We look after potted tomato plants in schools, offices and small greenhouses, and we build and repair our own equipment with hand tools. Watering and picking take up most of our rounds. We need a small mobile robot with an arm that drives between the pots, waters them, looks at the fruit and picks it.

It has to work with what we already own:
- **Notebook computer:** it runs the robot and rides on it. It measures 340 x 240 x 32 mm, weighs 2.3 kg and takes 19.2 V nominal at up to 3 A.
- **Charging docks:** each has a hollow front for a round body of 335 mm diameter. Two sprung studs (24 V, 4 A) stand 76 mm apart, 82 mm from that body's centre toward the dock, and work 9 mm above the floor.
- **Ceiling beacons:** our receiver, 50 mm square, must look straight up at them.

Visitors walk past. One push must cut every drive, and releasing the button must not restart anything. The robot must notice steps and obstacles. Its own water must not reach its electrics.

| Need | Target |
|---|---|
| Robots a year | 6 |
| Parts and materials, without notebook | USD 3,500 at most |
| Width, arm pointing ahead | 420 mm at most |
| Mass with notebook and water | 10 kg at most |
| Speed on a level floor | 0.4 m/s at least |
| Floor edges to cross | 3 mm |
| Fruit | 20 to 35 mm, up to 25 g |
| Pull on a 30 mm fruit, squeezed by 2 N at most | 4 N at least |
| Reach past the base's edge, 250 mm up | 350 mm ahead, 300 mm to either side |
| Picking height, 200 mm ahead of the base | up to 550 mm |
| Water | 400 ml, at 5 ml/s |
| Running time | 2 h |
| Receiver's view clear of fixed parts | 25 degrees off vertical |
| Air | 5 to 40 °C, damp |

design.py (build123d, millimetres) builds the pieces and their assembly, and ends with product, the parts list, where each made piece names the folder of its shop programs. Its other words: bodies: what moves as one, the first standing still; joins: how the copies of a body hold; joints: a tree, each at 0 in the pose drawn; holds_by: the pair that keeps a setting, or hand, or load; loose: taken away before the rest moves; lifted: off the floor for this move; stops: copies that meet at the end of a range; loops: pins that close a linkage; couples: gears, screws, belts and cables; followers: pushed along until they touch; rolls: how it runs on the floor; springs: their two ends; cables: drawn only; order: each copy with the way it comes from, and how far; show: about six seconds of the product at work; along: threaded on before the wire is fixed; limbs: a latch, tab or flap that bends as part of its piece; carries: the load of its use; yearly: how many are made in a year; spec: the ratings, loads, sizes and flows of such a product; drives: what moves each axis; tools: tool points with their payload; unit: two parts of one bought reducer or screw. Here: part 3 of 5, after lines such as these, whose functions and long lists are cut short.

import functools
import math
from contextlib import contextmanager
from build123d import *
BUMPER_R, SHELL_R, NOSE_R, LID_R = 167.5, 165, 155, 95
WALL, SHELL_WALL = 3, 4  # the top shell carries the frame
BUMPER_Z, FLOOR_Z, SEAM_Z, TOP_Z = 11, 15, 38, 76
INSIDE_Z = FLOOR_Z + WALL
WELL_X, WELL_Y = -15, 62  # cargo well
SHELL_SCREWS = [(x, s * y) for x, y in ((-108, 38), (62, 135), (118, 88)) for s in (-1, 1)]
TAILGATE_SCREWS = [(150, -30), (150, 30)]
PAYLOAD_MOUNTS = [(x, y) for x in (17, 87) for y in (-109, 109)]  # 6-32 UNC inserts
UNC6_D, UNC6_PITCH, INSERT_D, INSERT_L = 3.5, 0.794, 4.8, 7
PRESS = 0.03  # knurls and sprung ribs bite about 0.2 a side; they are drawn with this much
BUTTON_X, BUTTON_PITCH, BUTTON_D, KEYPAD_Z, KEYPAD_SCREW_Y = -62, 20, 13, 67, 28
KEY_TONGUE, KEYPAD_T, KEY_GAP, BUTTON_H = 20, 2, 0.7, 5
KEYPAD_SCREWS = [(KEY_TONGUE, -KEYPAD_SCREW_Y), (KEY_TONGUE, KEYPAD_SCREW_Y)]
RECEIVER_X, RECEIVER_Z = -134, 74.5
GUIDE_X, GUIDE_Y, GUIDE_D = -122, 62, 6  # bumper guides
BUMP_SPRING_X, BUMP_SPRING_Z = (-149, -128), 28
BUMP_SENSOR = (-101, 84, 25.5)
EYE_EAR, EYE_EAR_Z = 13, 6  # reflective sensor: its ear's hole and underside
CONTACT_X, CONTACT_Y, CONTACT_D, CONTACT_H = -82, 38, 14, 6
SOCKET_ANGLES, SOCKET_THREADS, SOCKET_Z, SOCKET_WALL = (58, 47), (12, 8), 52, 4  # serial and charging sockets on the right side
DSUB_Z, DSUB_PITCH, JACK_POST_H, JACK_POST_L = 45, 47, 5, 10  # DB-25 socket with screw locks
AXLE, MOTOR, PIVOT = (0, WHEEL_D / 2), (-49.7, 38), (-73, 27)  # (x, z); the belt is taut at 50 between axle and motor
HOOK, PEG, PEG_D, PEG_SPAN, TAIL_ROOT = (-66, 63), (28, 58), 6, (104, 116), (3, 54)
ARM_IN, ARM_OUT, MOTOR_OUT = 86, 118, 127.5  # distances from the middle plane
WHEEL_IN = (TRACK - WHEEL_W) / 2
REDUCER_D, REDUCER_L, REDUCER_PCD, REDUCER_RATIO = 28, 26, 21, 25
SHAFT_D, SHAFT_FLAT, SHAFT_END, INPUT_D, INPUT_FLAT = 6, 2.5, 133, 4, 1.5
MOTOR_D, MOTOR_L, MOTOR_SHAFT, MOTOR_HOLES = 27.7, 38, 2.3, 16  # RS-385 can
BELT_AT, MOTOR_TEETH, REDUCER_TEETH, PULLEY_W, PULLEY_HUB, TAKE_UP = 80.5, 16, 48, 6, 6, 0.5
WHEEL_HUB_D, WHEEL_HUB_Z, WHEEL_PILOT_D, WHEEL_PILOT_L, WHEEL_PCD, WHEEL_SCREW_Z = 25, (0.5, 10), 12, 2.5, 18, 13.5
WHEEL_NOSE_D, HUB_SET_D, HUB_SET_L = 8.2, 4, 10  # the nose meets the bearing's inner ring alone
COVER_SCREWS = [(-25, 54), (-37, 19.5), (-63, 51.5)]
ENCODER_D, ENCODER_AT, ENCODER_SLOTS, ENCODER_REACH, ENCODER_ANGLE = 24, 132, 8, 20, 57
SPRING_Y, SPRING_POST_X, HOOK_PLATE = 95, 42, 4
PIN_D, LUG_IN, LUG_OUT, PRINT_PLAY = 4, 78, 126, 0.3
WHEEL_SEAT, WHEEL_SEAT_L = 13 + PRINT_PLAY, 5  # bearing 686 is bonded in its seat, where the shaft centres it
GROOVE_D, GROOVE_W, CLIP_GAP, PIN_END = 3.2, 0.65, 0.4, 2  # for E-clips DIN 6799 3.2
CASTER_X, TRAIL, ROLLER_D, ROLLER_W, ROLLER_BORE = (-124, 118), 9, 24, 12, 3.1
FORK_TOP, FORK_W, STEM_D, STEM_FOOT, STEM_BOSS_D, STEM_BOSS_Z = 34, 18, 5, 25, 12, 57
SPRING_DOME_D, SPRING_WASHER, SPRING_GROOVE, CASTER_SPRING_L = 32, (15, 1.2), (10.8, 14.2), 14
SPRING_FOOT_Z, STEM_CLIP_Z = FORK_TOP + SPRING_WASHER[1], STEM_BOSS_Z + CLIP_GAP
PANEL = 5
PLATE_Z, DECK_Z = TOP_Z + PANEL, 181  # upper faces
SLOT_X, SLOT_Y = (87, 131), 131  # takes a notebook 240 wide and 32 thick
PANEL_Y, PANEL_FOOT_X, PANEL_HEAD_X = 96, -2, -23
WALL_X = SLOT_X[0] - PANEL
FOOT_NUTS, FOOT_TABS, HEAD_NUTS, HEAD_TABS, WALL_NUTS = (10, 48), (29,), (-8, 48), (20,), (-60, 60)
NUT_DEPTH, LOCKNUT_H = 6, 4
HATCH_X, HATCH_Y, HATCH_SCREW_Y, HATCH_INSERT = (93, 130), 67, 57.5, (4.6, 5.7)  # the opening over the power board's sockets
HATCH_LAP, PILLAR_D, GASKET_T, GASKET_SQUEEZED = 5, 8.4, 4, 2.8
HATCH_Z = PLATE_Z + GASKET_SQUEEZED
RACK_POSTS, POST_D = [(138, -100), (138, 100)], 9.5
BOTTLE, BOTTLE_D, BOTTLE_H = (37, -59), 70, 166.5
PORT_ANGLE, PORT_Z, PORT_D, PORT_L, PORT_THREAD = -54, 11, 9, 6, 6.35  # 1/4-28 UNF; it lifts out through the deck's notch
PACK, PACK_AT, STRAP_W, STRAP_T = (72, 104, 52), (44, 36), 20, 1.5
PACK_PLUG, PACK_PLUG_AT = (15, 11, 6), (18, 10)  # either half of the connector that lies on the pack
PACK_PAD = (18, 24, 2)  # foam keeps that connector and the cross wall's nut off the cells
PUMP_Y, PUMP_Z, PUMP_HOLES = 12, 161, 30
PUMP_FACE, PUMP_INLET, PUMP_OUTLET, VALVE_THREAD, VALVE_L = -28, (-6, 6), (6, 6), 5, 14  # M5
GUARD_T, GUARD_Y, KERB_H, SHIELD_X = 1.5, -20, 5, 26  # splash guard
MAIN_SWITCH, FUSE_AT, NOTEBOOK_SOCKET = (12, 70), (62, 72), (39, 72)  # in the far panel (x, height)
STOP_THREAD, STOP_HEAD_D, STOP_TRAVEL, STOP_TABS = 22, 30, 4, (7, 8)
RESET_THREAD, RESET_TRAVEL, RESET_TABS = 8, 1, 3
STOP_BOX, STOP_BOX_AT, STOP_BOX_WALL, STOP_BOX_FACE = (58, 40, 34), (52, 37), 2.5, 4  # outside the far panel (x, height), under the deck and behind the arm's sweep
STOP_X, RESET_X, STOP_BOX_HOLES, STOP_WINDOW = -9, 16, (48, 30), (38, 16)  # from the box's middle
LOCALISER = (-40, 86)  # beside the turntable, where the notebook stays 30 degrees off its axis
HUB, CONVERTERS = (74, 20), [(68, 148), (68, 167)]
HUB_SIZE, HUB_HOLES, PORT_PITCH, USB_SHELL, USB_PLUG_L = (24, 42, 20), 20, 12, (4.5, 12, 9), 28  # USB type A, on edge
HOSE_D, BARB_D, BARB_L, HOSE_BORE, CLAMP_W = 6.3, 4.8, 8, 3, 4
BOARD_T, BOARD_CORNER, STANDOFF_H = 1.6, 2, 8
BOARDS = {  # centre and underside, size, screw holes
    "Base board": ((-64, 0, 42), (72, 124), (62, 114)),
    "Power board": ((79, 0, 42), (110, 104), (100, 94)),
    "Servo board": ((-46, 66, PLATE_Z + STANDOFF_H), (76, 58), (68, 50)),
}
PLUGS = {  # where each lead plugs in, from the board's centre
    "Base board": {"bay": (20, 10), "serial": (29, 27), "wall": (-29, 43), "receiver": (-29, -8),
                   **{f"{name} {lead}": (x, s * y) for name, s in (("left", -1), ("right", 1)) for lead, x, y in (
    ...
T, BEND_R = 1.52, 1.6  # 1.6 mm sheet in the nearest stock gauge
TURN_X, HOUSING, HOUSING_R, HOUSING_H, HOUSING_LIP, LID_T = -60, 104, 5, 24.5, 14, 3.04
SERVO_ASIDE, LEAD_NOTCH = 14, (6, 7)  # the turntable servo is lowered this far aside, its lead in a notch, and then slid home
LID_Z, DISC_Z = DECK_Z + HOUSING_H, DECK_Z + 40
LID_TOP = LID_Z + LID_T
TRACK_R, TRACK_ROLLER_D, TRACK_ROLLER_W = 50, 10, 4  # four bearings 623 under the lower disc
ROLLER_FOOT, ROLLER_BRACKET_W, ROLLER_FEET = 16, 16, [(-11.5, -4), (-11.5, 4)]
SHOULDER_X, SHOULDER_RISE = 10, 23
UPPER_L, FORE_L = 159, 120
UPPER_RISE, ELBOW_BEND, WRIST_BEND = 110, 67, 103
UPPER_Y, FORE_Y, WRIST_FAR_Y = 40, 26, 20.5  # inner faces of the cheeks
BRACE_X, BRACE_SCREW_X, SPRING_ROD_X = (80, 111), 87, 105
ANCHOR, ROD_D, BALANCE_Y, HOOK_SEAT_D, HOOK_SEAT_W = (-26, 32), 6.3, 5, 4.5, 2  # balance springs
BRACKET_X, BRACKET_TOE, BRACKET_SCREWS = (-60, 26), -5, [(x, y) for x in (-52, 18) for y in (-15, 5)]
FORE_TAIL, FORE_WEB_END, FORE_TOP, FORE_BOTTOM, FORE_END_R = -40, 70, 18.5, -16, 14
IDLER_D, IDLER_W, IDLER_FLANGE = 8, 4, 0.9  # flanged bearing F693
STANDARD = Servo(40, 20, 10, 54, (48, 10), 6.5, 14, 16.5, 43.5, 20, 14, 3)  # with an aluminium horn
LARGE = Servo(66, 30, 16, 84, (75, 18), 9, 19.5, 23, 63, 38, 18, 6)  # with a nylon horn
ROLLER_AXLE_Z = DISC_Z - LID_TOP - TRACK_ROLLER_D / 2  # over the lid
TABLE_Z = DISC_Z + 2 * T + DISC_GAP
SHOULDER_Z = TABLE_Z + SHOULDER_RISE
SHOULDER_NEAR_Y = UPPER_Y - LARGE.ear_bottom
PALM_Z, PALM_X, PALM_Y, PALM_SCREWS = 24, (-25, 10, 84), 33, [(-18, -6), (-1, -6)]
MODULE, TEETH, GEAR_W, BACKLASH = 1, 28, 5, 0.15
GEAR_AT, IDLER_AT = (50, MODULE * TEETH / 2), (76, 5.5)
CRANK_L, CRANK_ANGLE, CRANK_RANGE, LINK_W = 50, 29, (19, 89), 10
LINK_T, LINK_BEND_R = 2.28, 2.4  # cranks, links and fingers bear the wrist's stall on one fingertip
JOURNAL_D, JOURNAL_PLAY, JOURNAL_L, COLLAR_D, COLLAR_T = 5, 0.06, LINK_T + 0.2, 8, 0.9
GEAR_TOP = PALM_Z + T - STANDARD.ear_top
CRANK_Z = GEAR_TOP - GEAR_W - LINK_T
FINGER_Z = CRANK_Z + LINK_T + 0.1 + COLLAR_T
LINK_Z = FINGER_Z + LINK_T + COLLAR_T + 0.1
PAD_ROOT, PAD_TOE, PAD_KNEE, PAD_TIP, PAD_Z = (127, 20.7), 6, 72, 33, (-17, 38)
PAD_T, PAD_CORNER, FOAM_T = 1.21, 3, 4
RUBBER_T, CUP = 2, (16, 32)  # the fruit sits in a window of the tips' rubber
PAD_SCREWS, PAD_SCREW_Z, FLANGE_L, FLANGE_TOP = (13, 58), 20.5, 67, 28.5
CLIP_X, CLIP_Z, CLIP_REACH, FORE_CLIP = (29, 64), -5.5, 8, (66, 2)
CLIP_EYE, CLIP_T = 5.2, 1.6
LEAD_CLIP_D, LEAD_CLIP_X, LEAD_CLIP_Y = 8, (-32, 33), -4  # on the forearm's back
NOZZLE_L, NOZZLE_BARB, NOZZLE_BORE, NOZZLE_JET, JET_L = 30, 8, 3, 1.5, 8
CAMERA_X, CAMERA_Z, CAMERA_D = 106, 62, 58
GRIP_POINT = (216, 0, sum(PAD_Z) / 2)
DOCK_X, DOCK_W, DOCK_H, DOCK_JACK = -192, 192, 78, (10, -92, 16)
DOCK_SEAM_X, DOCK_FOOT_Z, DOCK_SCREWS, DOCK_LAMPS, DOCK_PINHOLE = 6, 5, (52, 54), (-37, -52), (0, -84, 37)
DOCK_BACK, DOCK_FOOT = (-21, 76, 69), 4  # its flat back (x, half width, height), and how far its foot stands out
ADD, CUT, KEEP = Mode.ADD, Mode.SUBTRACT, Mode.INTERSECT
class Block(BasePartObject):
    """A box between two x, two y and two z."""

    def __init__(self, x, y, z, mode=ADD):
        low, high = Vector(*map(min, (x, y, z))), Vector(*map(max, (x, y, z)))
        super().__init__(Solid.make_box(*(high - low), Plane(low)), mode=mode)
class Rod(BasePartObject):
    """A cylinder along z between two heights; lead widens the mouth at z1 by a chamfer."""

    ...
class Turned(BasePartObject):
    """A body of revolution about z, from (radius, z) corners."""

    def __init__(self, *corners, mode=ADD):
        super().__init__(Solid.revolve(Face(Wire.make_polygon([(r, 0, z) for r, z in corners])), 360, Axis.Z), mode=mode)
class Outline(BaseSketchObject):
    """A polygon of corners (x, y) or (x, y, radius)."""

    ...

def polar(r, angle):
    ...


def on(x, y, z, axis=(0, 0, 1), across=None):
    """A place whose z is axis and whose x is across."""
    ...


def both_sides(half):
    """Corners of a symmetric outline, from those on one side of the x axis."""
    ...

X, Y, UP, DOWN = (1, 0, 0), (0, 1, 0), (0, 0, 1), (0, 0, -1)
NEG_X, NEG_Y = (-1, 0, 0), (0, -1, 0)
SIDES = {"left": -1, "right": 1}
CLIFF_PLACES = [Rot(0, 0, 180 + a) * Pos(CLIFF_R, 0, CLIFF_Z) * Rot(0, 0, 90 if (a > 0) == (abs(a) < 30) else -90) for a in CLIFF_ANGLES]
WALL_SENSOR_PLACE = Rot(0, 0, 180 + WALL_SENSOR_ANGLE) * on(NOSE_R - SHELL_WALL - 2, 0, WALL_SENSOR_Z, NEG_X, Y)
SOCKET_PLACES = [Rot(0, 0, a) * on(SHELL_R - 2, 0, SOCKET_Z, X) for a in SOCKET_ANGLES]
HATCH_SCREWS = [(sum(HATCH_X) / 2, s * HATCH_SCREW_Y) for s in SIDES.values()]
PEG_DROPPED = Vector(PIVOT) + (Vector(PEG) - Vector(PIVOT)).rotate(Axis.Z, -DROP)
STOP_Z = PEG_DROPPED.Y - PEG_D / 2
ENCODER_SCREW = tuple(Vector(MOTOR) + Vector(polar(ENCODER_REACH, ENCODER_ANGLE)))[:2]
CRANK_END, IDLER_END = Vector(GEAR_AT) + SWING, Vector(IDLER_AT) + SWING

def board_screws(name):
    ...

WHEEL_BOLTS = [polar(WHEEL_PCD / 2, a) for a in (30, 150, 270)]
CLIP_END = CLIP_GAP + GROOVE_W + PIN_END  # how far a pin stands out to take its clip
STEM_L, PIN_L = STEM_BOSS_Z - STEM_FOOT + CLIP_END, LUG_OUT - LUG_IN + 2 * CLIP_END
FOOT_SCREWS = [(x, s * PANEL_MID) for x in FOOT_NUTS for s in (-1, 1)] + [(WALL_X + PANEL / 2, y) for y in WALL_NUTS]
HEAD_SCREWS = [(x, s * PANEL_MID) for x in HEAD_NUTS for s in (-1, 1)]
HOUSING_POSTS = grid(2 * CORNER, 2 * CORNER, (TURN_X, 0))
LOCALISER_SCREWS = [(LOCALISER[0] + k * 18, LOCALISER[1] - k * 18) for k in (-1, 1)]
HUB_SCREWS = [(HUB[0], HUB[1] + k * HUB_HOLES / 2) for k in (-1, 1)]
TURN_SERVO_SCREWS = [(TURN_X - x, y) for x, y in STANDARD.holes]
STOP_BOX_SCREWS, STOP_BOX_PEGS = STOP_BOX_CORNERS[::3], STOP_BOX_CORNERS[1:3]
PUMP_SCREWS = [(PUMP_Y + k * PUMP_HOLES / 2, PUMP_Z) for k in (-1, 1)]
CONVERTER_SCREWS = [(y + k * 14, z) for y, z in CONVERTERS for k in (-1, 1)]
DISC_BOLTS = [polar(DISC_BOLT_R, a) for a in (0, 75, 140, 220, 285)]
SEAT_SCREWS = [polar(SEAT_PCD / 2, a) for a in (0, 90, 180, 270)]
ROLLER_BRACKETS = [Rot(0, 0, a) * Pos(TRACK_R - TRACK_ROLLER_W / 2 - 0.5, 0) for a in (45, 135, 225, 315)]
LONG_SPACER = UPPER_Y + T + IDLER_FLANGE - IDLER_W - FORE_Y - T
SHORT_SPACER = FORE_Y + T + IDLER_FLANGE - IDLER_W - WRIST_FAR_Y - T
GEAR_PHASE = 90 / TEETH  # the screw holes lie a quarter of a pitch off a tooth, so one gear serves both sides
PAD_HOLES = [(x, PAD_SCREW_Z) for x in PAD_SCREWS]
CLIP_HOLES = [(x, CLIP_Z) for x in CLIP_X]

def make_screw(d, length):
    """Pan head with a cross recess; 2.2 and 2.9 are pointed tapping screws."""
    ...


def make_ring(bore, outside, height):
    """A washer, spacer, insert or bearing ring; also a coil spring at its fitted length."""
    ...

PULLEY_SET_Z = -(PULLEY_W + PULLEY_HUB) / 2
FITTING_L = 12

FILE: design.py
def make_pump():
    """Diaphragm pump with its foot on z = 0; its inlet barb and its tapped outlet look toward -x."""
    with BuildPart() as pump:
        Block((-22, 22), (-11, 11), (0, 8))
        Block((PUMP_FACE, -6), (-14, 14), (1, 27))
        with Locations(on(0, 0, 15, X)):
            Rod(24, -6, 28)
        with Locations(on(PUMP_FACE, *PUMP_INLET, NEG_X)):
            Rod(BARB_D, 0, BARB_L)
            Rod(HOSE_BORE, -2, BARB_L, CUT)
        with Locations(on(PUMP_FACE, *PUMP_OUTLET, NEG_X)):
            Rod(VALVE_THREAD, -VALVE_THREAD - 1, 0, CUT)
        with GridLocations(PUMP_HOLES, 1, 2, 1):
            Rod(3, 0, 7, CUT)
    return pump.part


@functools.cache
def make_module(length, width, height, holes):
    """A boxed module with tapped holes in its underside; boxes and mountings differ from maker to maker"""
    with BuildPart() as module:
        with BuildSketch():
            RectangleRounded(length, width, 3)
        extrude(amount=height)
        fillet(module.edges().group_by(Axis.Z)[-1], 1.5)
        with Locations(*holes):
            Rod(3, 0, 6, CUT)
    return module.part


# Three ports look forward over the open deck, and one along the rack's edge. The notebook's lead has a clear run between bottle and rack.
HUB_PORTS = [*[on(-HUB_SIZE[0] / 2, k * PORT_PITCH, HUB_SIZE[2] / 2, NEG_X) for k in (-1, 0, 1)], on(HUB_SIZE[0] / 2 - 4, HUB_SIZE[1] / 2, HUB_SIZE[2] / 2, Y)]
HUB_UPLINK = on(HUB_SIZE[0] / 2 - 6, -HUB_SIZE[1] / 2, HUB_SIZE[2] / 2, NEG_Y)  # the notebook's plug lies between bottle and rack


def make_hub():
    thick, wide, deep = USB_SHELL
    with BuildPart() as hub:
        add(make_module(*HUB_SIZE, ((0, -HUB_HOLES / 2), (0, HUB_HOLES / 2))))
        with Locations(*HUB_PORTS):
            Box(thick - PRESS, wide + 0.2, 2 * deep, mode=CUT)
        with Locations(HUB_UPLINK):  # type B socket
            Box(8.5, 7.8, 2 * deep, mode=CUT)
    return hub.part


def make_usb_plug():
    """The socket's face is z = 0."""
    thick, wide, deep = USB_SHELL
    with BuildPart() as plug:
        with BuildSketch(Plane.XY.offset(3)):
            RectangleRounded(8, 16, 2)
        extrude(amount=18)
        Block((-thick / 2, thick / 2), (-wide / 2, wide / 2), (-deep, 3))
        Rod(5, 21, USB_PLUG_L)
    return plug.part


def make_localiser():
    with BuildPart() as localiser:
        add(make_module(50, 50, 18, ((-18, 18), (18, -18))))
        Rod(16, 18, 28)
        Rod(10, 26, 28, CUT)
        with PolarLocations(17, 12):
            Rod(5, 18, 21)
    return localiser.part


def make_camera():
    """Ball webcam on a short neck; it looks along +x."""
    r, foot = CAMERA_D / 2, PALM_Z + 2 * T - CAMERA_Z
    with BuildPart() as camera:
        Sphere(r, rotation=(90, 0, 0))
        with Locations(on(0, 0, 0, Y), on(0, 0, 0, NEG_Y)):  # seams of the two side caps
            Turned((24, 14), (30, 14), (30, 14.8), (24, 14.8), mode=CUT)
        for s in (-1, 1):  # slits in each side cap
            with Locations(*[Rot(0, 0, s * a) * Rot(0, 10, 0) * on(r, 0, 0, X) for a in (62, 68, 74)]):
                Block((-0.5, 0.5), (-4, 4), (-1, 1), CUT)
        with Locations(Rot(0, 0, 46) * Rot(0, 18, 0) * on(r, 0, 0, X)):  # microphone
            Rod(2.5, -2, 1, CUT)
        Rod(18, foot, -r + 4)
        Rod(3, foot, foot + 8, CUT)
        with Locations(on(0, 0, 0, X)):
            Turned((0, 20), (13.5, 20), (13.5, 29), (12.5, 30), (0, 30))
            Turned((0, 25), (5, 25), (10.5, 30), (0, 30), mode=CUT)
        with Locations(Rot(0, -25, 0)):  # snapshot button
            Rod(8, r - 3, r + 0.8)
    return camera.part


def make_force_sensor():
    with BuildPart() as film:
        Rod(18, 0, 0.4)
    return film.part


def dock_tower(inset):
    with BuildPart() as tower:
        for x, half_width, height in (DOCK_BACK, (-17, 87, 74), (-8, 95, 77.5), (DOCK_SEAM_X, DOCK_W / 2, DOCK_H), (20, 92, 74), (30, 84, 66)):
            with BuildSketch(Plane.YZ.offset(x)):
                Ellipse(half_width - inset, height - inset)
        loft()
    return tower.part

def make_dock():
    """Charging dock: an arched tower with vents behind, a beacon on top and a thin apron under the robot's nose."""
    with BuildPart() as dock:
        add(dock_tower(0))
        Block((DOCK_SEAM_X - 0.4, DOCK_SEAM_X + 0.4), (-150, 150), (0, 100), CUT)  # seam of its two shells
        for y in DOCK_LAMPS:  # windows of its two lamps
            Block((-16, -10), (y - 1, y + 1), (0, 100), CUT)
        add(dock_tower(0.8))
        Block((-50, 50), (-150, 150), (0, 100), KEEP)
        with BuildSketch():  # foot
            Outline(*both_sides([(DOCK_BACK[0] - DOCK_FOOT, DOCK_W / 2 + DOCK_FOOT, 26), (30 + DOCK_FOOT, DOCK_W / 2 + DOCK_FOOT, 26)]))
        extrude(amount=DOCK_FOOT_Z, taper=20)
        with Locations((-DOCK_X, 0)):
            Rod(2 * BUMPER_R + 4, 0, 100, CUT)
        with BuildSketch():
            Outline(*both_sides([(0, 80), (125, 80, 30), (125, 26, 4), (42, 26, 8)]))
        extrude(amount=3)
        with BuildSketch(Plane.YZ.offset(DOCK_BACK[0] - 1)):  # the upper vents follow the arch
            for z0, z1 in ((24, 41), (50, 70)):
                with Locations((0, (z0 + z1) / 2)):
                    with GridLocations(4.5, 1, 17, 1):
                        Rectangle(2, z1 - z0)
            Ellipse(DOCK_BACK[1] - 1.5, DOCK_BACK[2] - 1.5, mode=KEEP)
        extrude(amount=3, mode=CUT)
        with Locations(*[on(-12, s * DOCK_SCREWS[0], DOCK_SCREWS[1], NEG_X) for s in (-1, 1)]):  # screws in their wells
            Rod(7, 0, 12, CUT)
            add(make_screw(2.9, 6))
        with Locations(on(*DOCK_PINHOLE, NEG_Y)):
            Rod(2.5, -3, 4, CUT)
        with Locations(on(*DOCK_JACK, NEG_Y)):  # the jack lies in a recess
            Block((-7, 7), (-7, 9), (0, 8), CUT)
            Rod(5.5 - PRESS, -10, 0, CUT)
        Turned((0, DOCK_H - 5), (7, DOCK_H - 5), (7, DOCK_H + 2), (8.5, DOCK_H + 2), (8.5, DOCK_H + 3), (7, DOCK_H + 4), (0, DOCK_H + 4))  # beacon under its cap
        with Locations(*[(CONTACT_X - DOCK_X, s * CONTACT_Y) for s in (-1, 1)]):
            Turned((0, 0), (9, 0), (5, FLOOR_Z - CONTACT_H), (0, FLOOR_Z - CONTACT_H))  # sprung studs, as the robot's contacts press them down
    return dock.part


def make_dock_plug():
    """Angled plug of the dock's mains adapter, which stands apart and is left out."""
    with BuildPart() as plug:
        Turned((0, -9), (2.75, -9), (2.75, 0), (4.5, 0), (5, 15), (4, 17), (0, 17))
        with Locations(on(0, 0, 12, NEG_X)):
            Turned((0, 0), (4, 0), (2.2, 20), (0, 20))
    return plug.part


# ---------------------------------------------------------------- layout, in the order of assembly
PLACES, BODIES, JOINS, STEPS = {}, {"base": []}, [], [[]]


def way_of(frame, direction=UP):
    return [round(v, 5) for v in (frame * Pos(direction)).position - frame.position]


def point(frame, *xyz):
    return [round(v, 3) for v in (frame * Pos(*xyz)).position]


def copy_of(piece, body, place):
    PLACES.setdefault(piece, []).append(place)
    BODIES.setdefault(body, []).append(name := f"{piece}-{len(PLACES[piece])}")
    return name


def step(copies, way=None, travel=30, **how):
    STEPS[-1].append({"put": copies, **({"from": list(way), "travel": travel} if way else {}), **how})


def put(piece, body, *places, way=None, travel=30, **how):
    """Places copies; each comes in against way, or else against its own z. Gives the last one's name."""
    by_way = {}
    for place in places:
        by_way.setdefault(tuple(way or way_of(place)), []).append(name := copy_of(piece, body, place))
    for direction, names in by_way.items():
        step(names, None if how else direction, travel, **how)
    return name


@contextmanager
def built_aside(name, way=None, travel=60, **how):
    STEPS.append([])
    yield
    steps = STEPS.pop()
    STEPS[-1].append({"group": name, "steps": steps})
    step(["@" + name], way, travel, **how)


def join(a, b, how):
    JOINS.append([a, b, how])


FLIP = Rot(180, 0, 0)


def bolt(body, heads, length, grip):
    """M3 screws at the given places, with locknuts under the grip. Screws in tapped metal take thread-locking compound."""
    put(f"Screw M3x{length}", body, *heads)
    put("Locknut", body, *[head * Pos(0, 0, -grip) * FLIP for head in heads], travel=length - grip + 3)


def servo(name, sizes, body, moves, place, inside, turn=0, mouth=None, **how):
    """A servo on a sheet that lies on its ears' top (inside) or underside. In a channel its nut plates come in by the mouth."""
    step([copy_of(f"{name} servo", body, place), copy_of(f"{name} horn", moves, place * Rot(0, 0, turn))], **how)
    face, grip = place * Pos(0, 0, T * inside - sizes.ear_top), sizes.ear_bottom - sizes.ear_top + T
    heads = [face * Pos(x, y) * Rot(0, 0, 90) for x, y in sizes.holes]
    if sizes is LARGE:
        return bolt(body, heads, 10, grip)
    plates = [face * Pos(sizes.middle + k * sizes.hole_pitch[0] / 2, 0, -grip) * FLIP for k in (-1, 1)]
    put("Nut plate", body, *plates, **({"path": [way_of(plates[0], (0, 0, 2)), mouth]} if mouth else {}))
    put("Screw M3x8", body, *heads)


def horn_screws(sizes, body, place):
    put(f"Screw M3x{sizes.horn_t + 2}", body, *[place * Pos(x, y, T) for x, y in sizes.horn_holes])


def idler(spacer, length, screw, inner, outer, place, plate):
    """Spacer, flanged bearing and screw, from outside; place is the plate's outer face."""
    put(spacer, inner, place * Pos(0, 0, IDLER_FLANGE - IDLER_W - length))
    rings = [copy_of("Idler inner ring", inner, place * Pos(0, 0, IDLER_FLANGE - IDLER_W)), copy_of("Idler outer ring", outer, place)]
    step(rings, way_of(place))
    join(rings[1], plate, "glue")
    put(screw, inner, place * Pos(0, 0, IDLER_FLANGE))


def between(a, b):
    return on(*a, tuple((Vector(b) - Vector(a)).normalized()), tuple((Vector(b) - Vector(a)).cross(Vector(Y)).normalized()))


# base
put("Chassis", "base", Pos())
for x, y in HATCH_SCREWS:
    join(put("Hatch insert", "base", Pos(x, y, HATCH_Z - HATCH_INSERT[1])), "Chassis-1", "press")  # melted in with a hot tip
for name, x in zip(("front", "rear"), CASTER_X):
    with built_aside(f"{name} caster", DOWN, 70):
        fork = put("Caster fork", f"{name} fork", Pos(x, 0, 0))
        join(put("Caster stem", f"{name} fork", Pos(x, 0, STEM_FOOT)), fork, "press")
        put("Caster roller", f"{name} roller", on(x + TRAIL, 0, ROLLER_D / 2, Y), way=DOWN)
        join(put("Caster pin", f"{name} fork", on(x + TRAIL, -FORK_W / 2, ROLLER_D / 2, Y)), fork, "press")
        if name == "front":
            put("Seat washer", "front fork", Pos(x, 0, FORK_TOP))
            put("Caster spring", "base", Pos(x, 0, SPRING_FOOT_Z))
        else:
            put("Thrust washer", "rear fork", Pos(x, 0, FORK_TOP))
    put("E-clip", f"{name} fork", Pos(x, 0, STEM_CLIP_Z + 0.025) * Rot(0, 0, 90), way=NEG_Y, travel=12)
put("Reflective sensor", "base", *CLIFF_PLACES)
put("Tapping screw 2.2x6.5", "base", *[place * Pos(EYE_EAR, 0, EYE_EAR_Z + 2) for place in CLIFF_PLACES])
SPRING_ENDS, BUMP_SPRING_ENDS = {}, {}
for name, s in SIDES.items():
    out = lambda spot, distance, s=s: on(spot[0], s * distance, spot[1], (0, s, 0))
    flat, outward, inward, arm = Location(Plane.XZ), (0, s, 0), (0, -s, 0), f"{name} arm"
    put("Charging contact", "base", Pos(CONTACT_X, s * CONTACT_Y, FLOOR_Z - CONTACT_H), way=DOWN)
    put("Ring terminal", "base", Pos(CONTACT_X, s * CONTACT_Y, INSIDE_Z))
    put("Screw M3x8", "base", Pos(CONTACT_X, s * CONTACT_Y, INSIDE_Z + 0.5))
    bump_sensor = Pos(BUMP_SENSOR[0], s * BUMP_SENSOR[1], BUMP_SENSOR[2]) * Rot(0, 0, 180)
    put("Fork sensor", "base", bump_sensor)
    put("Tapping screw 2.2x6.5", "base", bump_sensor * Pos(0, 0, 2))
    switch = Pos(PEG_DROPPED.X, s * (PEG_SPAN[1] - 2.9), STOP_Z - 8)
    step(parts := [copy_of("Drop switch", "base", switch), copy_of("Drop plunger", f"{name} plunger", switch)], UP)
    join(parts[0], "Chassis-1", "glue")
    with built_aside(f"{name} wheel module", UP, 70):
        wheel_arm = put(f"{name.title()} wheel arm", arm, flat)
        reducer = out(AXLE, ARM_IN) * Rot(0, 0, 90 + 90 * s)
        step([copy_of("Reducer housing", arm, reducer), copy_of("Reducer input", f"{name} input", reducer), copy_of("Reducer output", f"{name} wheel", reducer)], inward, 60)
        put("Screw M3x10", arm, *[reducer * Pos(*polar(REDUCER_PCD / 2, 90 + 120 * k), ARM_OUT - ARM_IN) for k in range(3)])
        rings = [copy_of("Wheel bearing inner ring", f"{name} wheel", out(AXLE, ARM_OUT - WHEEL_SEAT_L)), copy_of("Wheel bearing outer ring", arm, out(AXLE, ARM_OUT - WHEEL_SEAT_L))]
        step(rings, outward)
        join(rings[1], wheel_arm, "glue")
        motor = out(MOTOR, ARM_IN + WALL)
        step([copy_of("Motor can", arm, motor), rotor := copy_of("Motor rotor", f"{name} rotor", motor)], outward, 60)
        put("Screw M2.5x6", arm, *[motor * Pos(0, k * MOTOR_HOLES / 2, -WALL) * FLIP for k in (-1, 1)])
        join(put("Motor pulley", f"{name} rotor", out(MOTOR, BELT_AT), way=inward), rotor, "press")
        pulley = reducer * Pos(0, 0, BELT_AT - ARM_IN)
        put("Reducer pulley", f"{name} input", pulley, way=inward)
        put("Set screw", f"{name} input", pulley * on(0, INPUT_FLAT + 6, PULLEY_SET_Z, Y))
        put("Belt", arm, Pos(0, s * BELT_AT, 0) * flat, in_place="wound")
        put(f"{name.title()} belt cover", arm, flat, way=inward)
        put("Tapping screw 2.9x9.5", arm, *[out(spot, ARM_IN - WALL) * FLIP for spot in COVER_SCREWS])
        join(put("Encoder disc", f"{name} rotor", out(MOTOR, ENCODER_AT)), rotor, "press")
        radial = polar(1, ENCODER_ANGLE)
        sensor = on(ENCODER_SCREW[0], s * MOTOR_OUT, ENCODER_SCREW[1], outward, (-radial[0], 0, -radial[1]))
        put("Fork sensor", arm, sensor, way=way_of(sensor, NEG_X))
        put("Tapping screw 2.2x6.5", arm, sensor * Pos(0, 0, 2))
        wheel = reducer * Pos(0, 0, WHEEL_IN - ARM_IN)
        put("Wheel hub", f"{name} wheel", wheel)
        put("Hub set screw", f"{name} wheel", wheel * on(0, SHAFT_FLAT + HUB_SET_L, sum(WHEEL_HUB_Z) / 2, Y))
        with built_aside(f"{name} wheel", outward, 30):
            join(put("Wheel", f"{name} wheel", wheel), put("Tyre", f"{name} wheel", wheel * Pos(0, 0, 1)), "glue")
        put("Screw M3x10", f"{name} wheel", *[wheel * Pos(x, y, WHEEL_SCREW_Z) for x, y in WHEEL_BOLTS])
    pin = out(PIVOT, LUG_IN - CLIP_END)
    put("Pivot pin", "base", pin, way=inward, travel=PIN_L)
    put("E-clip", "base", *[pin * Pos(0, 0, z + 0.025) * Rot(0, 0, 90 * s) for z in (PIN_END, PIN_L - PIN_END - GROOVE_W)], way=UP, travel=12)
    SPRING_ENDS[name] = [HOOK[0] + 3.5, s * SPRING_Y, HOOK[1]], [SPRING_POST_X - 3, s * SPRING_Y, HOOK[1]]
    put("Wheel spring", "base", between(*SPRING_ENDS[name]), way=UP)
BAY = on(WELL_X, 0, DSUB_Z, X)
JACK_POSTS = [BAY * Pos(k * DSUB_PITCH / 2, 0, 1) for k in (-1, 1)]
put("Bay socket", "base", BAY, travel=12)
put("Jack post", "base", *JACK_POSTS, travel=18)
put("Locknut", "base", *[lock * Pos(0, 0, -1 - WALL) * FLIP for lock in JACK_POSTS], travel=9)
put("Bay plug", "base", BAY, travel=12)
put("Screw M3x6", "base", *[lock * Pos(0, 0, JACK_POST_H + 2) for lock in JACK_POSTS])
for name in ("Base board", "Power board"):
    put(name, "base", Pos(BOARDS[name][0]), travel=60)
    put("Tapping screw 2.9x9.5", "base", *[Pos(x, y, BOARDS[name][0][2] + BOARD_T) for x, y in board_screws(name)])
with built_aside("top shell", UP):
    put("Top shell", "base", Pos())
    for x, y in PAYLOAD_MOUNTS:
        join(put("Payload insert", "base", Pos(x, y, TOP_Z - INSERT_L)), "Top shell-1", "press")  # melted in with a hot tip
    put("Keypad", "base", Pos(BUTTON_X, 0, KEYPAD_Z), way=DOWN)
    put("Tapping screw 2.2x6.5", "base", *[on(BUTTON_X + x, y, KEYPAD_Z - KEYPAD_T, DOWN) for x, y in KEYPAD_SCREWS])
    put("Reflective sensor", "base", WALL_SENSOR_PLACE, travel=12)
    put("Tapping screw 2.2x6.5", "base", WALL_SENSOR_PLACE * Pos(EYE_EAR, 0, EYE_EAR_Z + 2))
    for name, d, place in zip(("Serial socket", "DC socket"), SOCKET_THREADS, SOCKET_PLACES):
        put(name, "base", place)
        put(f"Panel nut M{d}", "base", place * Pos(0, 0, -SOCKET_WALL) * FLIP, travel=14)
put("Tailgate", "base", Pos(), travel=50)
put("Tapping screw 2.9x13", "base", *[on(x, y, SEAM_Z - 4.5, DOWN) for x, y in SHELL_SCREWS + TAILGATE_SCREWS])
for name, s in SIDES.items():
    BUMP_SPRING_ENDS[name] = [[x, s * GUIDE_Y, BUMP_SPRING_Z] for x in BUMP_SPRING_X]
    put("Bumper spring", "base", between(*BUMP_SPRING_ENDS[name]), way=NEG_X)
with built_aside("bumper", NEG_X, 170):  # the receiver's lead hangs out of the shell's nose, and is plugged in first
    put("Bumper", "bumper", Pos())
    put("Infrared receiver", "bumper", Pos(RECEIVER_X, 0, RECEIVER_Z))
    put("Panel nut M8", "bumper", on(RECEIVER_X, 0, RECEIVER_Z - 2.5, DOWN), travel=12)
GUIDES = [Pos(GUIDE_X, s * GUIDE_Y, BUMPER_Z - 1.2) for s in SIDES.values()]
put("Bumper bush", "base", *GUIDES, way=DOWN)
put("Tapping screw 2.9x13", "base", *[guide * FLIP for guide in GUIDES])

# frame
FAR_PANEL = on(0, PANEL_Y + PANEL, PLATE_Z, NEG_Y)
STOP_HOUSING = FAR_PANEL * Pos(STOP_BOX_AT)
STOP, RESET = (STOP_HOUSING * Pos(x, 0, -STOP_BOX[2]) * FLIP for x in (STOP_X, RESET_X))
with built_aside("frame", UP):
    put("Foot plate", "base", Pos(0, 0, TOP_Z))
    put("Battery pack", "base", Pos(*PACK_AT, PLATE_Z))
    for place in (Pos(*PACK_PLUG_AT, PLATE_Z + PACK[2]), on(PACK_AT[0] + PACK[0] / 2, WALL_NUTS[1], PLATE_Z + PACK_PAD[0] / 2 + 3, X, UP)):
        join(put("Pack pad", "base", place), "Battery pack-1", "glue")
    join(put("Pack strap", "base", Pos(*PACK_AT, PLATE_Z), in_place="threaded"), "Battery pack-1", "tie")  # closed by hook and loop
    put("Splash guard", "base", Pos(), travel=100)
    put("Near panel", "base", on(0, -PANEL_Y, PLATE_Z, NEG_Y), way=UP)
    with built_aside("far panel", UP):
        put("Far panel", "base", FAR_PANEL)
        with built_aside("stop housing", Y, 20):
            put("Stop housing", "base", STOP_HOUSING)
            for name, d, place in (("Stop", STOP_THREAD, STOP), ("Reset", RESET_THREAD, RESET)):
                step([copy_of(f"{name} switch", "base", place), copy_of(f"{name} button", f"{name.lower()} button", place)], Y, 45)
                put(f"Panel nut M{d}", "base", place * Pos(0, 0, -STOP_BOX_FACE) * FLIP, travel=40)
        put("Tapping screw 2.9x13", "base", *[STOP_HOUSING * Pos(x, y, PANEL) for x, y in STOP_BOX_SCREWS])
    put("Cross wall", "base", on(WALL_X, 0, PLATE_Z, X))
    put("Rack post", "base", *[Pos(x, y, PLATE_Z) for x, y in RACK_POSTS])
    for x, y in FOOT_SCREWS:
        across = X if x > WALL_X else (0, math.copysign(1, y), 0)
        put("Locknut", "base", on(x, y, PLATE_Z + NUT_DEPTH, UP, across), way=across, travel=12)
    put("Countersunk screw M3x16", "base", *[on(x, y, TOP_Z + 0.04, DOWN) for x, y in FOOT_SCREWS])
    put("Countersunk screw M3x12", "base", *[on(x, y, TOP_Z + 0.04, DOWN) for x, y in RACK_POSTS])
    put("Standoff", "base", *[Pos(x, y, PLATE_Z) for x, y in board_screws("Servo board")])
    put("Countersunk screw M3x8", "base", *[on(x, y, TOP_Z + 0.04, DOWN) for x, y in board_screws("Servo board")])
put("Payload screw", "base", *[Pos(x, y, PLATE_Z) for x, y in PAYLOAD_MOUNTS])
put("Servo board", "base", Pos(BOARDS["Servo board"][0]), travel=110)
put("Button screw M3x6", "base", *[Pos(x, y, PLATE_Z + STANDOFF_H + BOARD_T) for x, y in board_screws("Servo board")])
PUMP = on(WALL_X - GUARD_T, PUMP_Y, PUMP_Z, NEG_X)
INLET, VALVE = (PUMP * on(PUMP_FACE, *port, NEG_X) for port in (PUMP_INLET, PUMP_OUTLET))
with built_aside("pump", UP, 40):
    put("Pump", "base", PUMP)
    put("Check valve", "base", VALVE)
    put("Hose clamp", "base", INLET * Pos(0, 0, 1.5), VALVE * Pos(0, 0, VALVE_L + 1.5), travel=10)
put("Countersunk screw M3x12", "base", *[on(SLOT_X[0] - 0.04, y, z, X) for y, z in PUMP_SCREWS])
put("Serial converter", "base", *[on(WALL_X, y, z, NEG_X) for y, z in CONVERTERS])
put("Countersunk screw M3x10", "base", *[on(SLOT_X[0] - 0.04, y, z, X) for y, z in CONVERTER_SCREWS])
MAIN = on(MAIN_SWITCH[0], PANEL_Y, PLATE_Z + MAIN_SWITCH[1], Y)
put("Main switch", "base", MAIN, way=NEG_Y, travel=35)
put("Panel nut M12", "base", MAIN * Pos(0, 0, PANEL))
for name, d, (x, z) in (("Fuse holder", 12, FUSE_AT), ("Notebook socket", 8, NOTEBOOK_SOCKET)):
    put(name, "base", place := on(x, PANEL_Y + PANEL, PLATE_Z + z, Y), travel=40)
    put(f"Panel nut M{d}", "base", place * Pos(0, 0, -PANEL) * FLIP)
PACK_LEAD = PLACES["Pack pad"][0] * Pos(0, 0, PACK_PAD[2])
step(halves := [copy_of(name, "base", PACK_LEAD) for name in ("Pack socket", "Pack plug")], UP)
join(halves[0], "Pack pad-1", "glue")
BOTTLE_PLACE = Pos(*BOTTLE, PLATE_Z + GUARD_T) * Rot(0, 0, PORT_ANGLE)
FITTING = BOTTLE_PLACE * on(BOTTLE_D / 2 + PORT_L, 0, PORT_Z, X)
for x, y in HEAD_SCREWS:
    across = (0, math.copysign(1, y), 0)
    put("Locknut", "base", on(x, y, DECK_Z - PANEL - NUT_DEPTH, DOWN, across), way=across, travel=12)

# deck and turntable
TURN = Pos(TURN_X, 0, 0) * Rot(0, 0, 180)
SHOULDER = TURN * Pos(SHOULDER_X, 0, SHOULDER_Z)
UPPER = SHOULDER * Rot(0, -UPPER_RISE, 0)
FORE = UPPER * Pos(UPPER_L, 0, 0) * Rot(0, ELBOW_BEND, 0)
HAND = FORE * Pos(FORE_L, 0, 0) * Rot(0, WRIST_BEND, 0)
TRACK_ROLLERS = {}
with built_aside("deck", UP, 90):
    put("Deck", "base", Pos(0, 0, DECK_Z - PANEL))
    put("Housing post", "base", *[Pos(x, y, DECK_Z) for x, y in HOUSING_POSTS])
    put("Localiser", "base", Pos(*LOCALISER, DECK_Z))
    put("USB hub", "base", Pos(*HUB, DECK_Z))
    put("Screw M3x10", "base", *[on(x, y, DECK_Z - PANEL, DOWN) for x, y in HOUSING_POSTS + LOCALISER_SCREWS + HUB_SCREWS])
    with built_aside("turntable servo", path=[[0, SERVO_ASIDE, 0], [0, 0, 30]]):  # its horn has no centre screw and floats on the spline, which so takes torque alone
        horn = TURN * Pos(0, 0, LID_Z)
        step([copy_of("Turntable servo", "base", horn), copy_of("Turntable horn", "turntable", horn)])
        put("Standoff", "base", *[Pos(x, y, DECK_Z) for x, y in TURN_SERVO_SCREWS], way=DOWN)
        put("Screw M3x6", "base", *[Pos(x, y, LID_Z - STANDARD.ear_top) for x, y in TURN_SERVO_SCREWS])
    put("Screw M3x8", "base", *[on(x, y, DECK_Z - PANEL, DOWN) for x, y in TURN_SERVO_SCREWS])
    put("Bearing cap", "turntable", horn)
    for turn in (0, 180):
        put("Housing band", "base", TURN * Pos(0, 0, DECK_Z) * Rot(0, 0, turn))
    with built_aside("turntable bearing", UP, 40):
        put("Bearing seat", "base", seat := TURN * Pos(0, 0, LID_TOP))
        step([copy_of("Centre inner ring", "turntable", seat), copy_of("Centre outer ring", "base", seat)], DOWN)
        put("Housing lid", "base", TURN * Pos(0, 0, LID_Z), way=DOWN)
        put("Screw M3x10", "base", *[TURN * on(x, y, LID_Z, DOWN) for x, y in SEAT_SCREWS])
        for k, bracket in enumerate(seat * place for place in ROLLER_BRACKETS):
            with built_aside(f"track roller {k + 1}", UP, 20):
                put("Roller bracket", "base", bracket)
                put("Washer", "base", axle := bracket * on(0, 0, ROLLER_AXLE_Z, X))
                TRACK_ROLLERS[f"track roller {k + 1}"] = roller = axle * Pos(0, 0, 0.5)
                step([copy_of("Roller inner ring", "base", roller), copy_of("Roller outer ring", f"track roller {k + 1}", roller)], way_of(axle))
                bolt("base", [roller * Pos(0, 0, TRACK_ROLLER_W)], 12, TRACK_ROLLER_W + 0.5 + T)
            bolt("base", [bracket * Pos(x, y, T) for x, y in ROLLER_FEET], 10, T + LID_T)
    put("Screw M3x10", "base", *[Pos(x, y, LID_TOP) for x, y in HOUSING_POSTS])
put("Screw M3x16", "base", *[Pos(x, y, DECK_Z) for x, y in HEAD_SCREWS])
put("Screw M3x12", "base", *[Pos(x, y, DECK_Z) for x, y in RACK_POSTS])
USB_PLUGS = [Pos(*HUB, DECK_Z) * port for port in HUB_PORTS]
for port in USB_PLUGS:
    join(put("USB plug", "base", port, travel=15), "USB hub-1", "press")  # gripped by the socket's spring fingers
for name, z in (("Hatch gasket", HATCH_Z - GASKET_T), ("Hatch", HATCH_Z)):  # from behind, once the frame's leads are plugged into the power board
    put(name, "base", Pos(0, 0, z), path=[[0, 0, GASKET_T + 2], [70, 0, 0]])
put("Countersunk screw M3x10", "base", *[Pos(x, y, HATCH_Z + PANEL - 0.04) for x, y in HATCH_SCREWS])
join(put("Bottle", "base", BOTTLE_PLACE, travel=110), "Splash guard-1", "rests")
with built_aside("hose end", way_of(FITTING), 15):
    put("Hose fitting", "base", FITTING)
    put("Hose clamp", "base", FITTING * Pos(0, 0, FITTING_L + 1.5), travel=10)
put("Turntable hub", "turntable", seat)
put("Lower disc", "turntable", TURN * Pos(0, 0, DISC_Z))
put("Screw M3x20", "turntable", *[TURN * Pos(x, y, DISC_Z + T) for x, y in STANDARD.horn_holes])
put("Spacer", "turntable", *[TURN * Pos(x, y, DISC_Z + T) for x, y in DISC_BOLTS])

# shoulder
with built_aside("shoulder", UP):
    put("Upper disc", "turntable", TURN * Pos(0, 0, TABLE_Z - T))
    with built_aside("idler cheek", UP):
        join(put("Idler cheek", "turntable", SHOULDER), put("Clinch nut", "turntable", SHOULDER * on(0, -FORE_Y, 0, Y), travel=8), "press")
    put("Servo cheek", "turntable", SHOULDER)
    bolt("turntable", [SHOULDER * on(x, y, -SHOULDER_RISE - T, DOWN) for x, y in BRACKET_SCREWS], 8, 2 * T)
    shoulder_horn = SHOULDER * on(0, UPPER_Y, 0, Y)
    servo("Shoulder", LARGE, "turntable", "upper arm", shoulder_horn, False, -UPPER_RISE, way=way_of(TURN, Y), travel=70)
    put("Anchor rod", "turntable", SHOULDER * on(ANCHOR[0], -FORE_Y, ANCHOR[1], Y), way=UP)
    put("Screw M3x8", "turntable", SHOULDER * on(ANCHOR[0], SHOULDER_NEAR_Y, ANCHOR[1], Y), SHOULDER * on(ANCHOR[0], -FORE_Y - T, ANCHOR[1], NEG_Y))
for x, y in DISC_BOLTS:
    put("Locknut", "turntable", TURN * on(x, y, DISC_Z, DOWN), way=way_of(TURN, Vector(x, y).normalized()), travel=13)
put("Screw M3x14", "turntable", *[TURN * Pos(x, y, TABLE_Z) for x, y in DISC_BOLTS])

# upper arm
NEAR = way_of(TURN, Y)
with built_aside("upper arm", way_of(UPPER, X), 50):
    put("Brace", "upper arm", UPPER)
    put("Horn plate", "upper arm", UPPER * on(0, UPPER_Y, 0, Y))
    put("Bearing plate", "upper arm", UPPER * on(0, -UPPER_Y, 0, NEG_Y))
    cheeks = lambda x: [UPPER * on(x, s * (UPPER_Y + T), 0, (0, s, 0)) for s in (1, -1)]
    bolt("upper arm", cheeks(BRACE_SCREW_X), 8, 2 * T)
    put("Brace rod", "upper arm", UPPER * on(SPRING_ROD_X, T - UPPER_Y, 0, Y), way=way_of(UPPER))
    put("Screw M3x8", "upper arm", *cheeks(SPRING_ROD_X))
horn_screws(LARGE, "upper arm", UPPER * on(0, UPPER_Y, 0, Y))
idler("Long spacer", LONG_SPACER, "Screw M3x18", "turntable", "upper arm", UPPER * on(0, -UPPER_Y - T, 0, NEG_Y), "Bearing plate-1")
BALANCE_ENDS = []
for y in (BALANCE_Y, -BALANCE_Y):
    low, high = Vector(point(SHOULDER, ANCHOR[0], y, ANCHOR[1])), Vector(point(UPPER, SPRING_ROD_X, y, 0))
    hook = (high - low).normalized() * (ROD_D / 2)
    BALANCE_ENDS.append([[round(v, 3) for v in end] for end in (low + hook, high - hook)])
    put("Balance spring", "turntable", between(*BALANCE_ENDS[-1]), way=way_of(UPPER))

# forearm
with built_aside("forearm", way_of(UPPER, X), 60):
    put("Forearm", "forearm", FORE)
    join(put("Clinch nut", "forearm", FORE * on(0, -FORE_Y, 0, Y), travel=8), "Forearm-1", "press")
    lead_clips = [FORE * Pos(x, LEAD_CLIP_Y, FORE_TOP) for x in LEAD_CLIP_X]
    put("Lead clip", "forearm", *lead_clips)
    bolt("forearm", [clip * Pos(0, 0, CLIP_T) for clip in lead_clips], 8, T + CLIP_T)
    servo("Elbow", STANDARD, "forearm", "upper arm", FORE * on(0, UPPER_Y, 0, Y), True, -ELBOW_BEND, way_of(FORE, (0, 0, -40)),
          path=[way_of(FORE, (0, -15, 0)), way_of(FORE, (0, 0, -40))])
    FORE_CLIP_PLACE = FORE * on(FORE_CLIP[0], FORE_Y + T, FORE_CLIP[1], Y, NEG_X)
    put("Hose clip", "forearm", FORE_CLIP_PLACE)
    bolt("forearm", [FORE_CLIP_PLACE * Pos(0, 0, CLIP_T)], 8, T + CLIP_T)
    for s in (1, -1):
        join(put("Forearm edging", "forearm", FORE * Pos(0, s * (FORE_Y + T / 2), 0), way=way_of(FORE, DOWN)), "Forearm-1", "glue")
horn_screws(STANDARD, "upper arm", UPPER * on(UPPER_L, UPPER_Y, 0, Y))
idler("Long spacer", LONG_SPACER, "Screw M3x18", "forearm", "upper arm", UPPER * on(UPPER_L, -UPPER_Y - T, 0, NEG_Y), "Bearing plate-1")

# hand
HANDS = {"left": 1, "right": -1}  # the side in the hand's own y
PADS = {name: HAND * Pos(PAD_ROOT[0], s * PAD_ROOT[1]) * Rot(0, 0, -s * PAD_TOE) for name, s in HANDS.items()}
OVER, UNDER = way_of(HAND), way_of(HAND, DOWN)

with built_aside("hand", way_of(FORE, X), 70):
    put("Palm", "hand", HAND * Pos(0, 0, PALM_Z))
    servo("Gripper", STANDARD, "hand", "left crank", HAND * on(*GEAR_AT, GEAR_TOP, DOWN), True, -CRANK_ANGLE, way=OVER)
    with built_aside("wrist bracket", UNDER):
        put("Wrist bracket", "hand", HAND)
        join(put("Clinch nut", "hand", HAND * on(0, -WRIST_FAR_Y, 0, Y), travel=8), "Wrist bracket-1", "press")
    bolt("hand", [HAND * Pos(x, y, PALM_Z + T) for x, y in PALM_SCREWS], 8, 2 * T)
    servo("Wrist", STANDARD, "hand", "forearm", HAND * on(0, FORE_Y, 0, Y), False, -WRIST_BEND, way_of(HAND, (0, 0, -40)), way=NEAR, travel=50)
    with built_aside("camera", OVER):
        put("Camera plate", "hand", HAND * Pos(0, 0, PALM_Z + T))
        put("Camera", "hand", HAND * Pos(CAMERA_X, 0, CAMERA_Z))
        put("Screw M3x8", "hand", HAND * on(CAMERA_X, 0, PALM_Z + T, DOWN))
    for name, s in HANDS.items():
        gear_at, idler_at = HAND * Pos(GEAR_AT[0], s * GEAR_AT[1]), HAND * Pos(IDLER_AT[0], s * IDLER_AT[1])
        crank, link, finger, swing = f"{name} crank", f"{name} link", f"{name} finger", Rot(0, 0, s * CRANK_ANGLE)
        gear = gear_at * swing * Rot(0, 0, -GEAR_PHASE) * Pos(0, 0, GEAR_TOP - GEAR_W)
        heads = [gear_at * swing * on(k * STANDARD.horn_pcd / 2, 0, CRANK_Z, DOWN, Y) for k in (-1, 1)]
        if name == "left":
            put("Gear", crank, gear, way=UNDER)
            put("Crank", crank, gear_at * swing * Pos(0, 0, CRANK_Z), way=UNDER)
            put("Screw M3x12", crank, *heads)
        else:
            put("Gear post", "hand", gear_at * on(0, 0, PALM_Z, DOWN))
            with built_aside("right crank", UNDER, 20):
                put("Gear", crank, gear)
                put("Crank", crank, gear_at * swing * Pos(0, 0, CRANK_Z), way=UNDER)
                bolt(crank, heads, 12, GEAR_W + LINK_T)
            put("Washer", "hand", gear_at * on(0, 0, CRANK_Z - 0.1, DOWN))
            put("Screw M3x28", "hand", gear_at * on(0, 0, CRANK_Z - 0.6, DOWN))
            put("Locknut", "hand", gear_at * Pos(0, 0, PALM_Z + T))
        put("Link post", "hand", idler_at * on(0, 0, PALM_Z, DOWN))
        put("Idler link", link, idler_at * swing * Pos(0, 0, LINK_Z), way=UNDER)
        put("Washer", "hand", idler_at * on(0, 0, LINK_Z - 0.1, DOWN))
        put("Screw M3x22", "hand", idler_at * on(0, 0, LINK_Z - 0.6, DOWN))
        put("Locknut", "hand", idler_at * Pos(0, 0, PALM_Z + 2 * T), travel=6)
        for end, z, axis in ((CRANK_END, FINGER_Z, DOWN), (IDLER_END, FINGER_Z + LINK_T, UP)):
            pivot = HAND * on(end.X, s * end.Y, z, axis)
            put("Pivot bush", finger, pivot, way=way_of(pivot, DOWN), travel=8)
        pad_place, outward = PADS[name], (0, s, 0)
        with built_aside(f"{name} finger", way_of(HAND, outward), 30):
            put(f"{name.title()} finger", finger, pad_place)
            pad_copy = put(f"{name.title()} pad", finger, pad_place, way=way_of(pad_place, (0, -s, 0)))
            bolt(finger, [pad_place * on(x, -s * PAD_T, z, (0, -s, 0)) for x, z in PAD_HOLES], 8, PAD_T + LINK_T)
            knee = pad_place * Pos(PAD_KNEE, -s * PAD_T) * Rot(0, 0, s * PAD_TOE)
            if name == "left":
                NOZZLE = pad_place * on(CLIP_X[1] - 4.5 - NOZZLE_BARB, CLIP_EYE, CLIP_Z + CLIP_REACH, X)
                put("Hose clip", finger, pad_place * on(CLIP_X[0], 0, CLIP_Z, Y, NEG_X))
                with built_aside("nozzle", way_of(pad_place, Y), 20):
                    join(put("Hose clip", finger, pad_place * on(CLIP_X[1], 0, CLIP_Z, Y, NEG_X)), put("Nozzle", finger, NOZZLE), "clamp")
                    put("Hose clamp", finger, NOZZLE * Pos(0, 0, 2.5), way=way_of(NOZZLE, DOWN), travel=10)
                bolt(finger, [pad_place * on(x, -PAD_T, z, NEG_Y) for x, z in CLIP_HOLES], 8, PAD_T + CLIP_T)
                join(put("Force sensor", finger, knee * on(PAD_TIP / 2, 0, GRIP_POINT[2], NEG_Y)), pad_copy, "glue")
            layer = lambda piece, frame, t: put(piece, finger, frame * on(0, t * (s < 0), 0, NEG_Y), way=way_of(frame, (0, -s, 0)))
            join(layer("Pad lining", pad_place * Pos(0, -s * PAD_T), FOAM_T), pad_copy, "glue")
            join(foam := layer("Tip lining", knee, FOAM_T - RUBBER_T), pad_copy, "glue")
            join(layer("Tip cup", knee * Pos(0, s * (RUBBER_T - FOAM_T)), RUBBER_T), foam, "glue")
            join(put("Finger cap", finger, pad_place * on(0, s * LINK_T, PAD_SCREW_Z, outward)), f"{name.title()} finger-1", "glue")
            join(put("Pad edging", finger, pad_place * Pos(0, 0, PAD_Z[0]) * Rot(90 - 90 * s, 0, 0), way=way_of(pad_place, outward)), pad_copy, "glue")
        for end, z, axis in ((CRANK_END, FINGER_Z, DOWN), (IDLER_END, FINGER_Z + LINK_T, UP)):
            pivot = HAND * on(end.X, s * end.Y, z, axis)
            put("Washer", finger, pivot * Pos(0, 0, COLLAR_T + JOURNAL_L), travel=6)
            bolt(finger, [pivot * Pos(0, 0, COLLAR_T + JOURNAL_L + 0.5) if axis == UP else pivot * Pos(0, 0, -LINK_T) * FLIP], 12, LINK_T + COLLAR_T + JOURNAL_L + 0.5)
horn_screws(STANDARD, "forearm", FORE * on(FORE_L, FORE_Y, 0, Y))
idler("Short spacer", SHORT_SPACER, "Screw M3x10", "hand", "forearm", FORE * on(FORE_L, -FORE_Y - T, 0, NEG_Y), "Forearm-1")
DOCK_PLUG = Pos(DOCK_X, 0, 0) * on(*DOCK_JACK, NEG_Y)
with built_aside("dock", NEG_X, 130):
    join(put("Dock", "dock", Pos(DOCK_X, 0, 0)), put("Dock plug", "dock", DOCK_PLUG), "press")  # gripped by the jack's spring

WHEEL_SPRING_L, BUMPER_SPRING_L, BALANCE_SPRING_L = (round(math.dist(*ends), 2) for ends in (SPRING_ENDS["left"], BUMP_SPRING_ENDS["left"], BALANCE_ENDS[0]))
SPRINGS = {"Wheel spring": (1.2, 8, WHEEL_SPRING_L), "Caster spring": (0.9, 13.4, CASTER_SPRING_L), "Bumper spring": (0.6, 8, BUMPER_SPRING_L),
           "Balance spring": (0.9, 9, BALANCE_SPRING_L)}  # wire, outside, fitted


def coil(name):
    wire, outside, length = SPRINGS[name]
    return make_ring(outside - 2 * wire, outside, length)


def make_wheel_spring():
    return coil("Wheel spring")


def make_caster_spring():
    return coil("Caster spring")


def make_bumper_spring():
    return coil("Bumper spring")


def make_balance_spring():  # its hooks reach on round the rods' grooves
    return coil("Balance spring")


def copies(piece, shape):
    return [place * shape for place in PLACES[piece]]


# ---------------------------------------------------------------- cables and hoses
# Rails; the one pack feeds everything, and the base carries no battery of its own
#   24 V, 4 A      dock's contacts or side socket -> charger on the power board: 2 A up to 21 V, ended at 0.2 A or after 5 hours, and only
#                  while the pack's thermistor reads 0 to 45 C. It joins ahead of the main switch, so the robot charges while it is off.
#   19.2 V, 10 A   pack -> its plug -> time-lag fuse -> power board -> main switch -> notebook's branch, stop switch and the 9 V rail.
#   19 V, 3 A      4 A fuse -> diode -> notebook's keyed socket. No charging plug fits it, and nothing flows from it into the pack.
#   19.2 V, 8 A    through the stop's first contact and a relay to the three converters: either cuts every drive.
#   19.2 V, 0.03 A the relay's coil, through a thermal switch on each 6 V converter, which opens at 110 C,
#                  the stop's second contact and the reset button, which the relay's own second contact then bridges.
#                  So the drives stay dead when the stop is released, the robot switched on or a converter has cooled, until the reset is pressed.
#   14.4 V, 3 A    power board -> bay plug -> base board: two DRV8871 bridges, 1.4 A limit each, and its own 5 V.
#   6 V A, 8 A     power board -> servo board -> shoulder (6 A stalled, on a 10 A plug) and turntable (1.1 A);
#                  the pump (0.5 A) hangs on a transistor of the power board.
#   6 V B, 8 A     power board -> servo board -> elbow (4.2 A stalled, on a 10 A plug), wrist (2.5 A) and gripper (0.8 A).
#   9 V, 0.05 A    signal lead -> the servo board's controller, which so outlasts a dip of the servos' rails and a stop.
#   5 V, 0.5 A     the notebook, plugged into the hub's socket -> camera, localiser and two serial converters.
# Inputs: encoders, drop switches, cliff, wall and bump sensors and the receiver go to the base board, each by its own lead. The force
# sensor goes to the servo board, and so do the pack's voltage, "docked" and "charging", by the signal lead. Its controller reads 6 V A as its
# stop input: when that falls it ends all pulses and the pump's signal, and takes them up only on a new command. No joint has a brake.
# No two sockets of the power board take the same plug: pack XT60, main switch XT30, stop VH 2, servos VH 4, notebook Micro-Fit 2, base
# Micro-Fit 3, charging Micro-Fit 2 x 2. On the base board the serial lead has four pins, so it enters none of the sensors' sockets.
# Sensor and data leads are sheathed cables of two to six cores, each drawn as one
CABLES, LAY = [], 30  # LAY: length of one turn of a twisted lead
PH, XH, VH, MICRO_FIT, XT30, XT60 = 2, 2.5, 3.96, 3, 5, 7.2  # pitches of the boards' sockets
RED, BLACK_LEAD, YELLOW, ORANGE, WHITE, HOSE = "red plastic", "black plastic", "#d8cf3a plastic", "#e0812a plastic", "white plastic", "#c9d3dc plastic"


def run(body, frame, *spots):
    """Points of a cable on one body, in a frame: (x, y, z) or (x, y, z, direction)."""
    return [(body, Vector(point(frame, *spot[:3])), Vector(way_of(frame, spot[3])) if len(spot) > 3 else None) for spot in spots]


def fixed(*spots):
    return run("base", Pos(), *spots)


def plug(board, name, pin=0, row=0):
    (x, y, z), (dx, dy) = BOARDS[f"{board} board"][0], PLUGS[f"{board} board"][name]
    return fixed((x + dx + row, y + dy + pin, z + BOARD_T + 4, DOWN))


def backward(points):
    return [(body, at, -way if way is not None else None) for body, at, way in reversed(points)]


def directed(runs):
    """Joins the runs, and gives each point that has no direction the mean of its two chords."""
    points = [p for part in runs for p in part]
    chords = [(b[1] - a[1]).normalized() for a, b in zip(points, points[1:])]
    return [(body, at, (way if way is not None else before + after).normalized()) for (body, at, way), before, after in zip(points, chords[:1] + chords, chords + chords[-1:])]


def cable(d, finish, *runs):
    CABLES.append({"d": d, "finish": finish, "through": [[body, [round(v, 2) for v in at], [round(v, 3) for v in way]] for body, at, way in directed(runs)]})


def cores(d, finishes, *runs, pins=(0, XH), first_pins=None, twisted=False):
    """A lead of single cores, which fan out to its socket: pins is the step from the second core to the first. Along one link they may be twisted."""
    points = backward(directed(runs))
    path = [(*points[0], 0)]
    for (body, a, from_a), (next_body, b, to_b) in zip(points, points[1:]):
        reach, count = (b - a).length / 3, round(3 * (b - a).length / LAY) if twisted and body == next_body else 0
        span = Edge.make_bezier(a, a + from_a * reach, b - to_b * reach, b)
        path += [(body, span @ (k / count), span % (k / count), 120) for k in range(1, count)] + [(next_body, b, to_b, 120 * (count > 0))]
    n, (body, socket, way, _) = len(finishes), path[0]
    across, strands = Vector(pins).normalized(), [[(body, socket + Vector(pins) * ((n - 1) / 2 - k), way)] for k in range(n)]
    for (body, at, way, turn), (*_, turn_after) in zip(path[1:], path[2:] + path[-1:]):
        across = (across - way * across.dot(way)).normalized().rotate(Axis((0, 0, 0), way), turn)
        for k, strand in enumerate(strands):
            offset = across.rotate(Axis((0, 0, 0), way), 360 * k / n) * (0.52 * d / math.sin(math.pi / n))
            strand.append((body, at + offset, way + way.cross(offset) * (math.radians(turn + turn_after) * 1.5 / LAY)))
    for k, (finish, strand) in enumerate(zip(finishes, strands)):
        if first_pins:
            strand[-1] = (body, at + Vector(first_pins) * ((n - 1) / 2 - k), way)
        cable(d, finish, strand)


def pair(d, *runs, pins=(0, VH)):
    cores(d, (RED, BLACK_LEAD), *runs, pins=pins)


def servo_lead(*runs, pitch=XH):
    cores(1.6, (YELLOW, RED, BLACK_LEAD), *runs, pins=(0, pitch), twisted=True)


def into_well(y, z, to_y, to_x=84, x=-8.5):
    """Down past the foot plate's front edge into the cargo well, and back over the power board."""
    return fixed((x, y, 100, DOWN), (x, y, 80, DOWN), (x + 80 - z, y, z, X), (to_x, to_y, z, X))


def stop_tab(column, row):
    return run("base", STOP, (column * STOP_TABS[0] / 2, row * STOP_TABS[1] / 2, -35, DOWN))


def reset_tab(column):
    return run("base", RESET, (column * RESET_TABS / 2, 0, -18, DOWN))


def round_pack(above, z, to_y, to_x=84):
    """One of the five leads that run one above another from the stop's window, between far panel and pack and along the pack's front, into the well."""
    level = PLATE_Z + STOP_BOX_AT[1] + above
    return fixed((31, 91.5, level, NEG_X), (12, 92, level, NEG_X), (1, 81, level, NEG_Y), (1, 26, level, NEG_Y)) + into_well(4.5 - above, z, to_y, to_x)
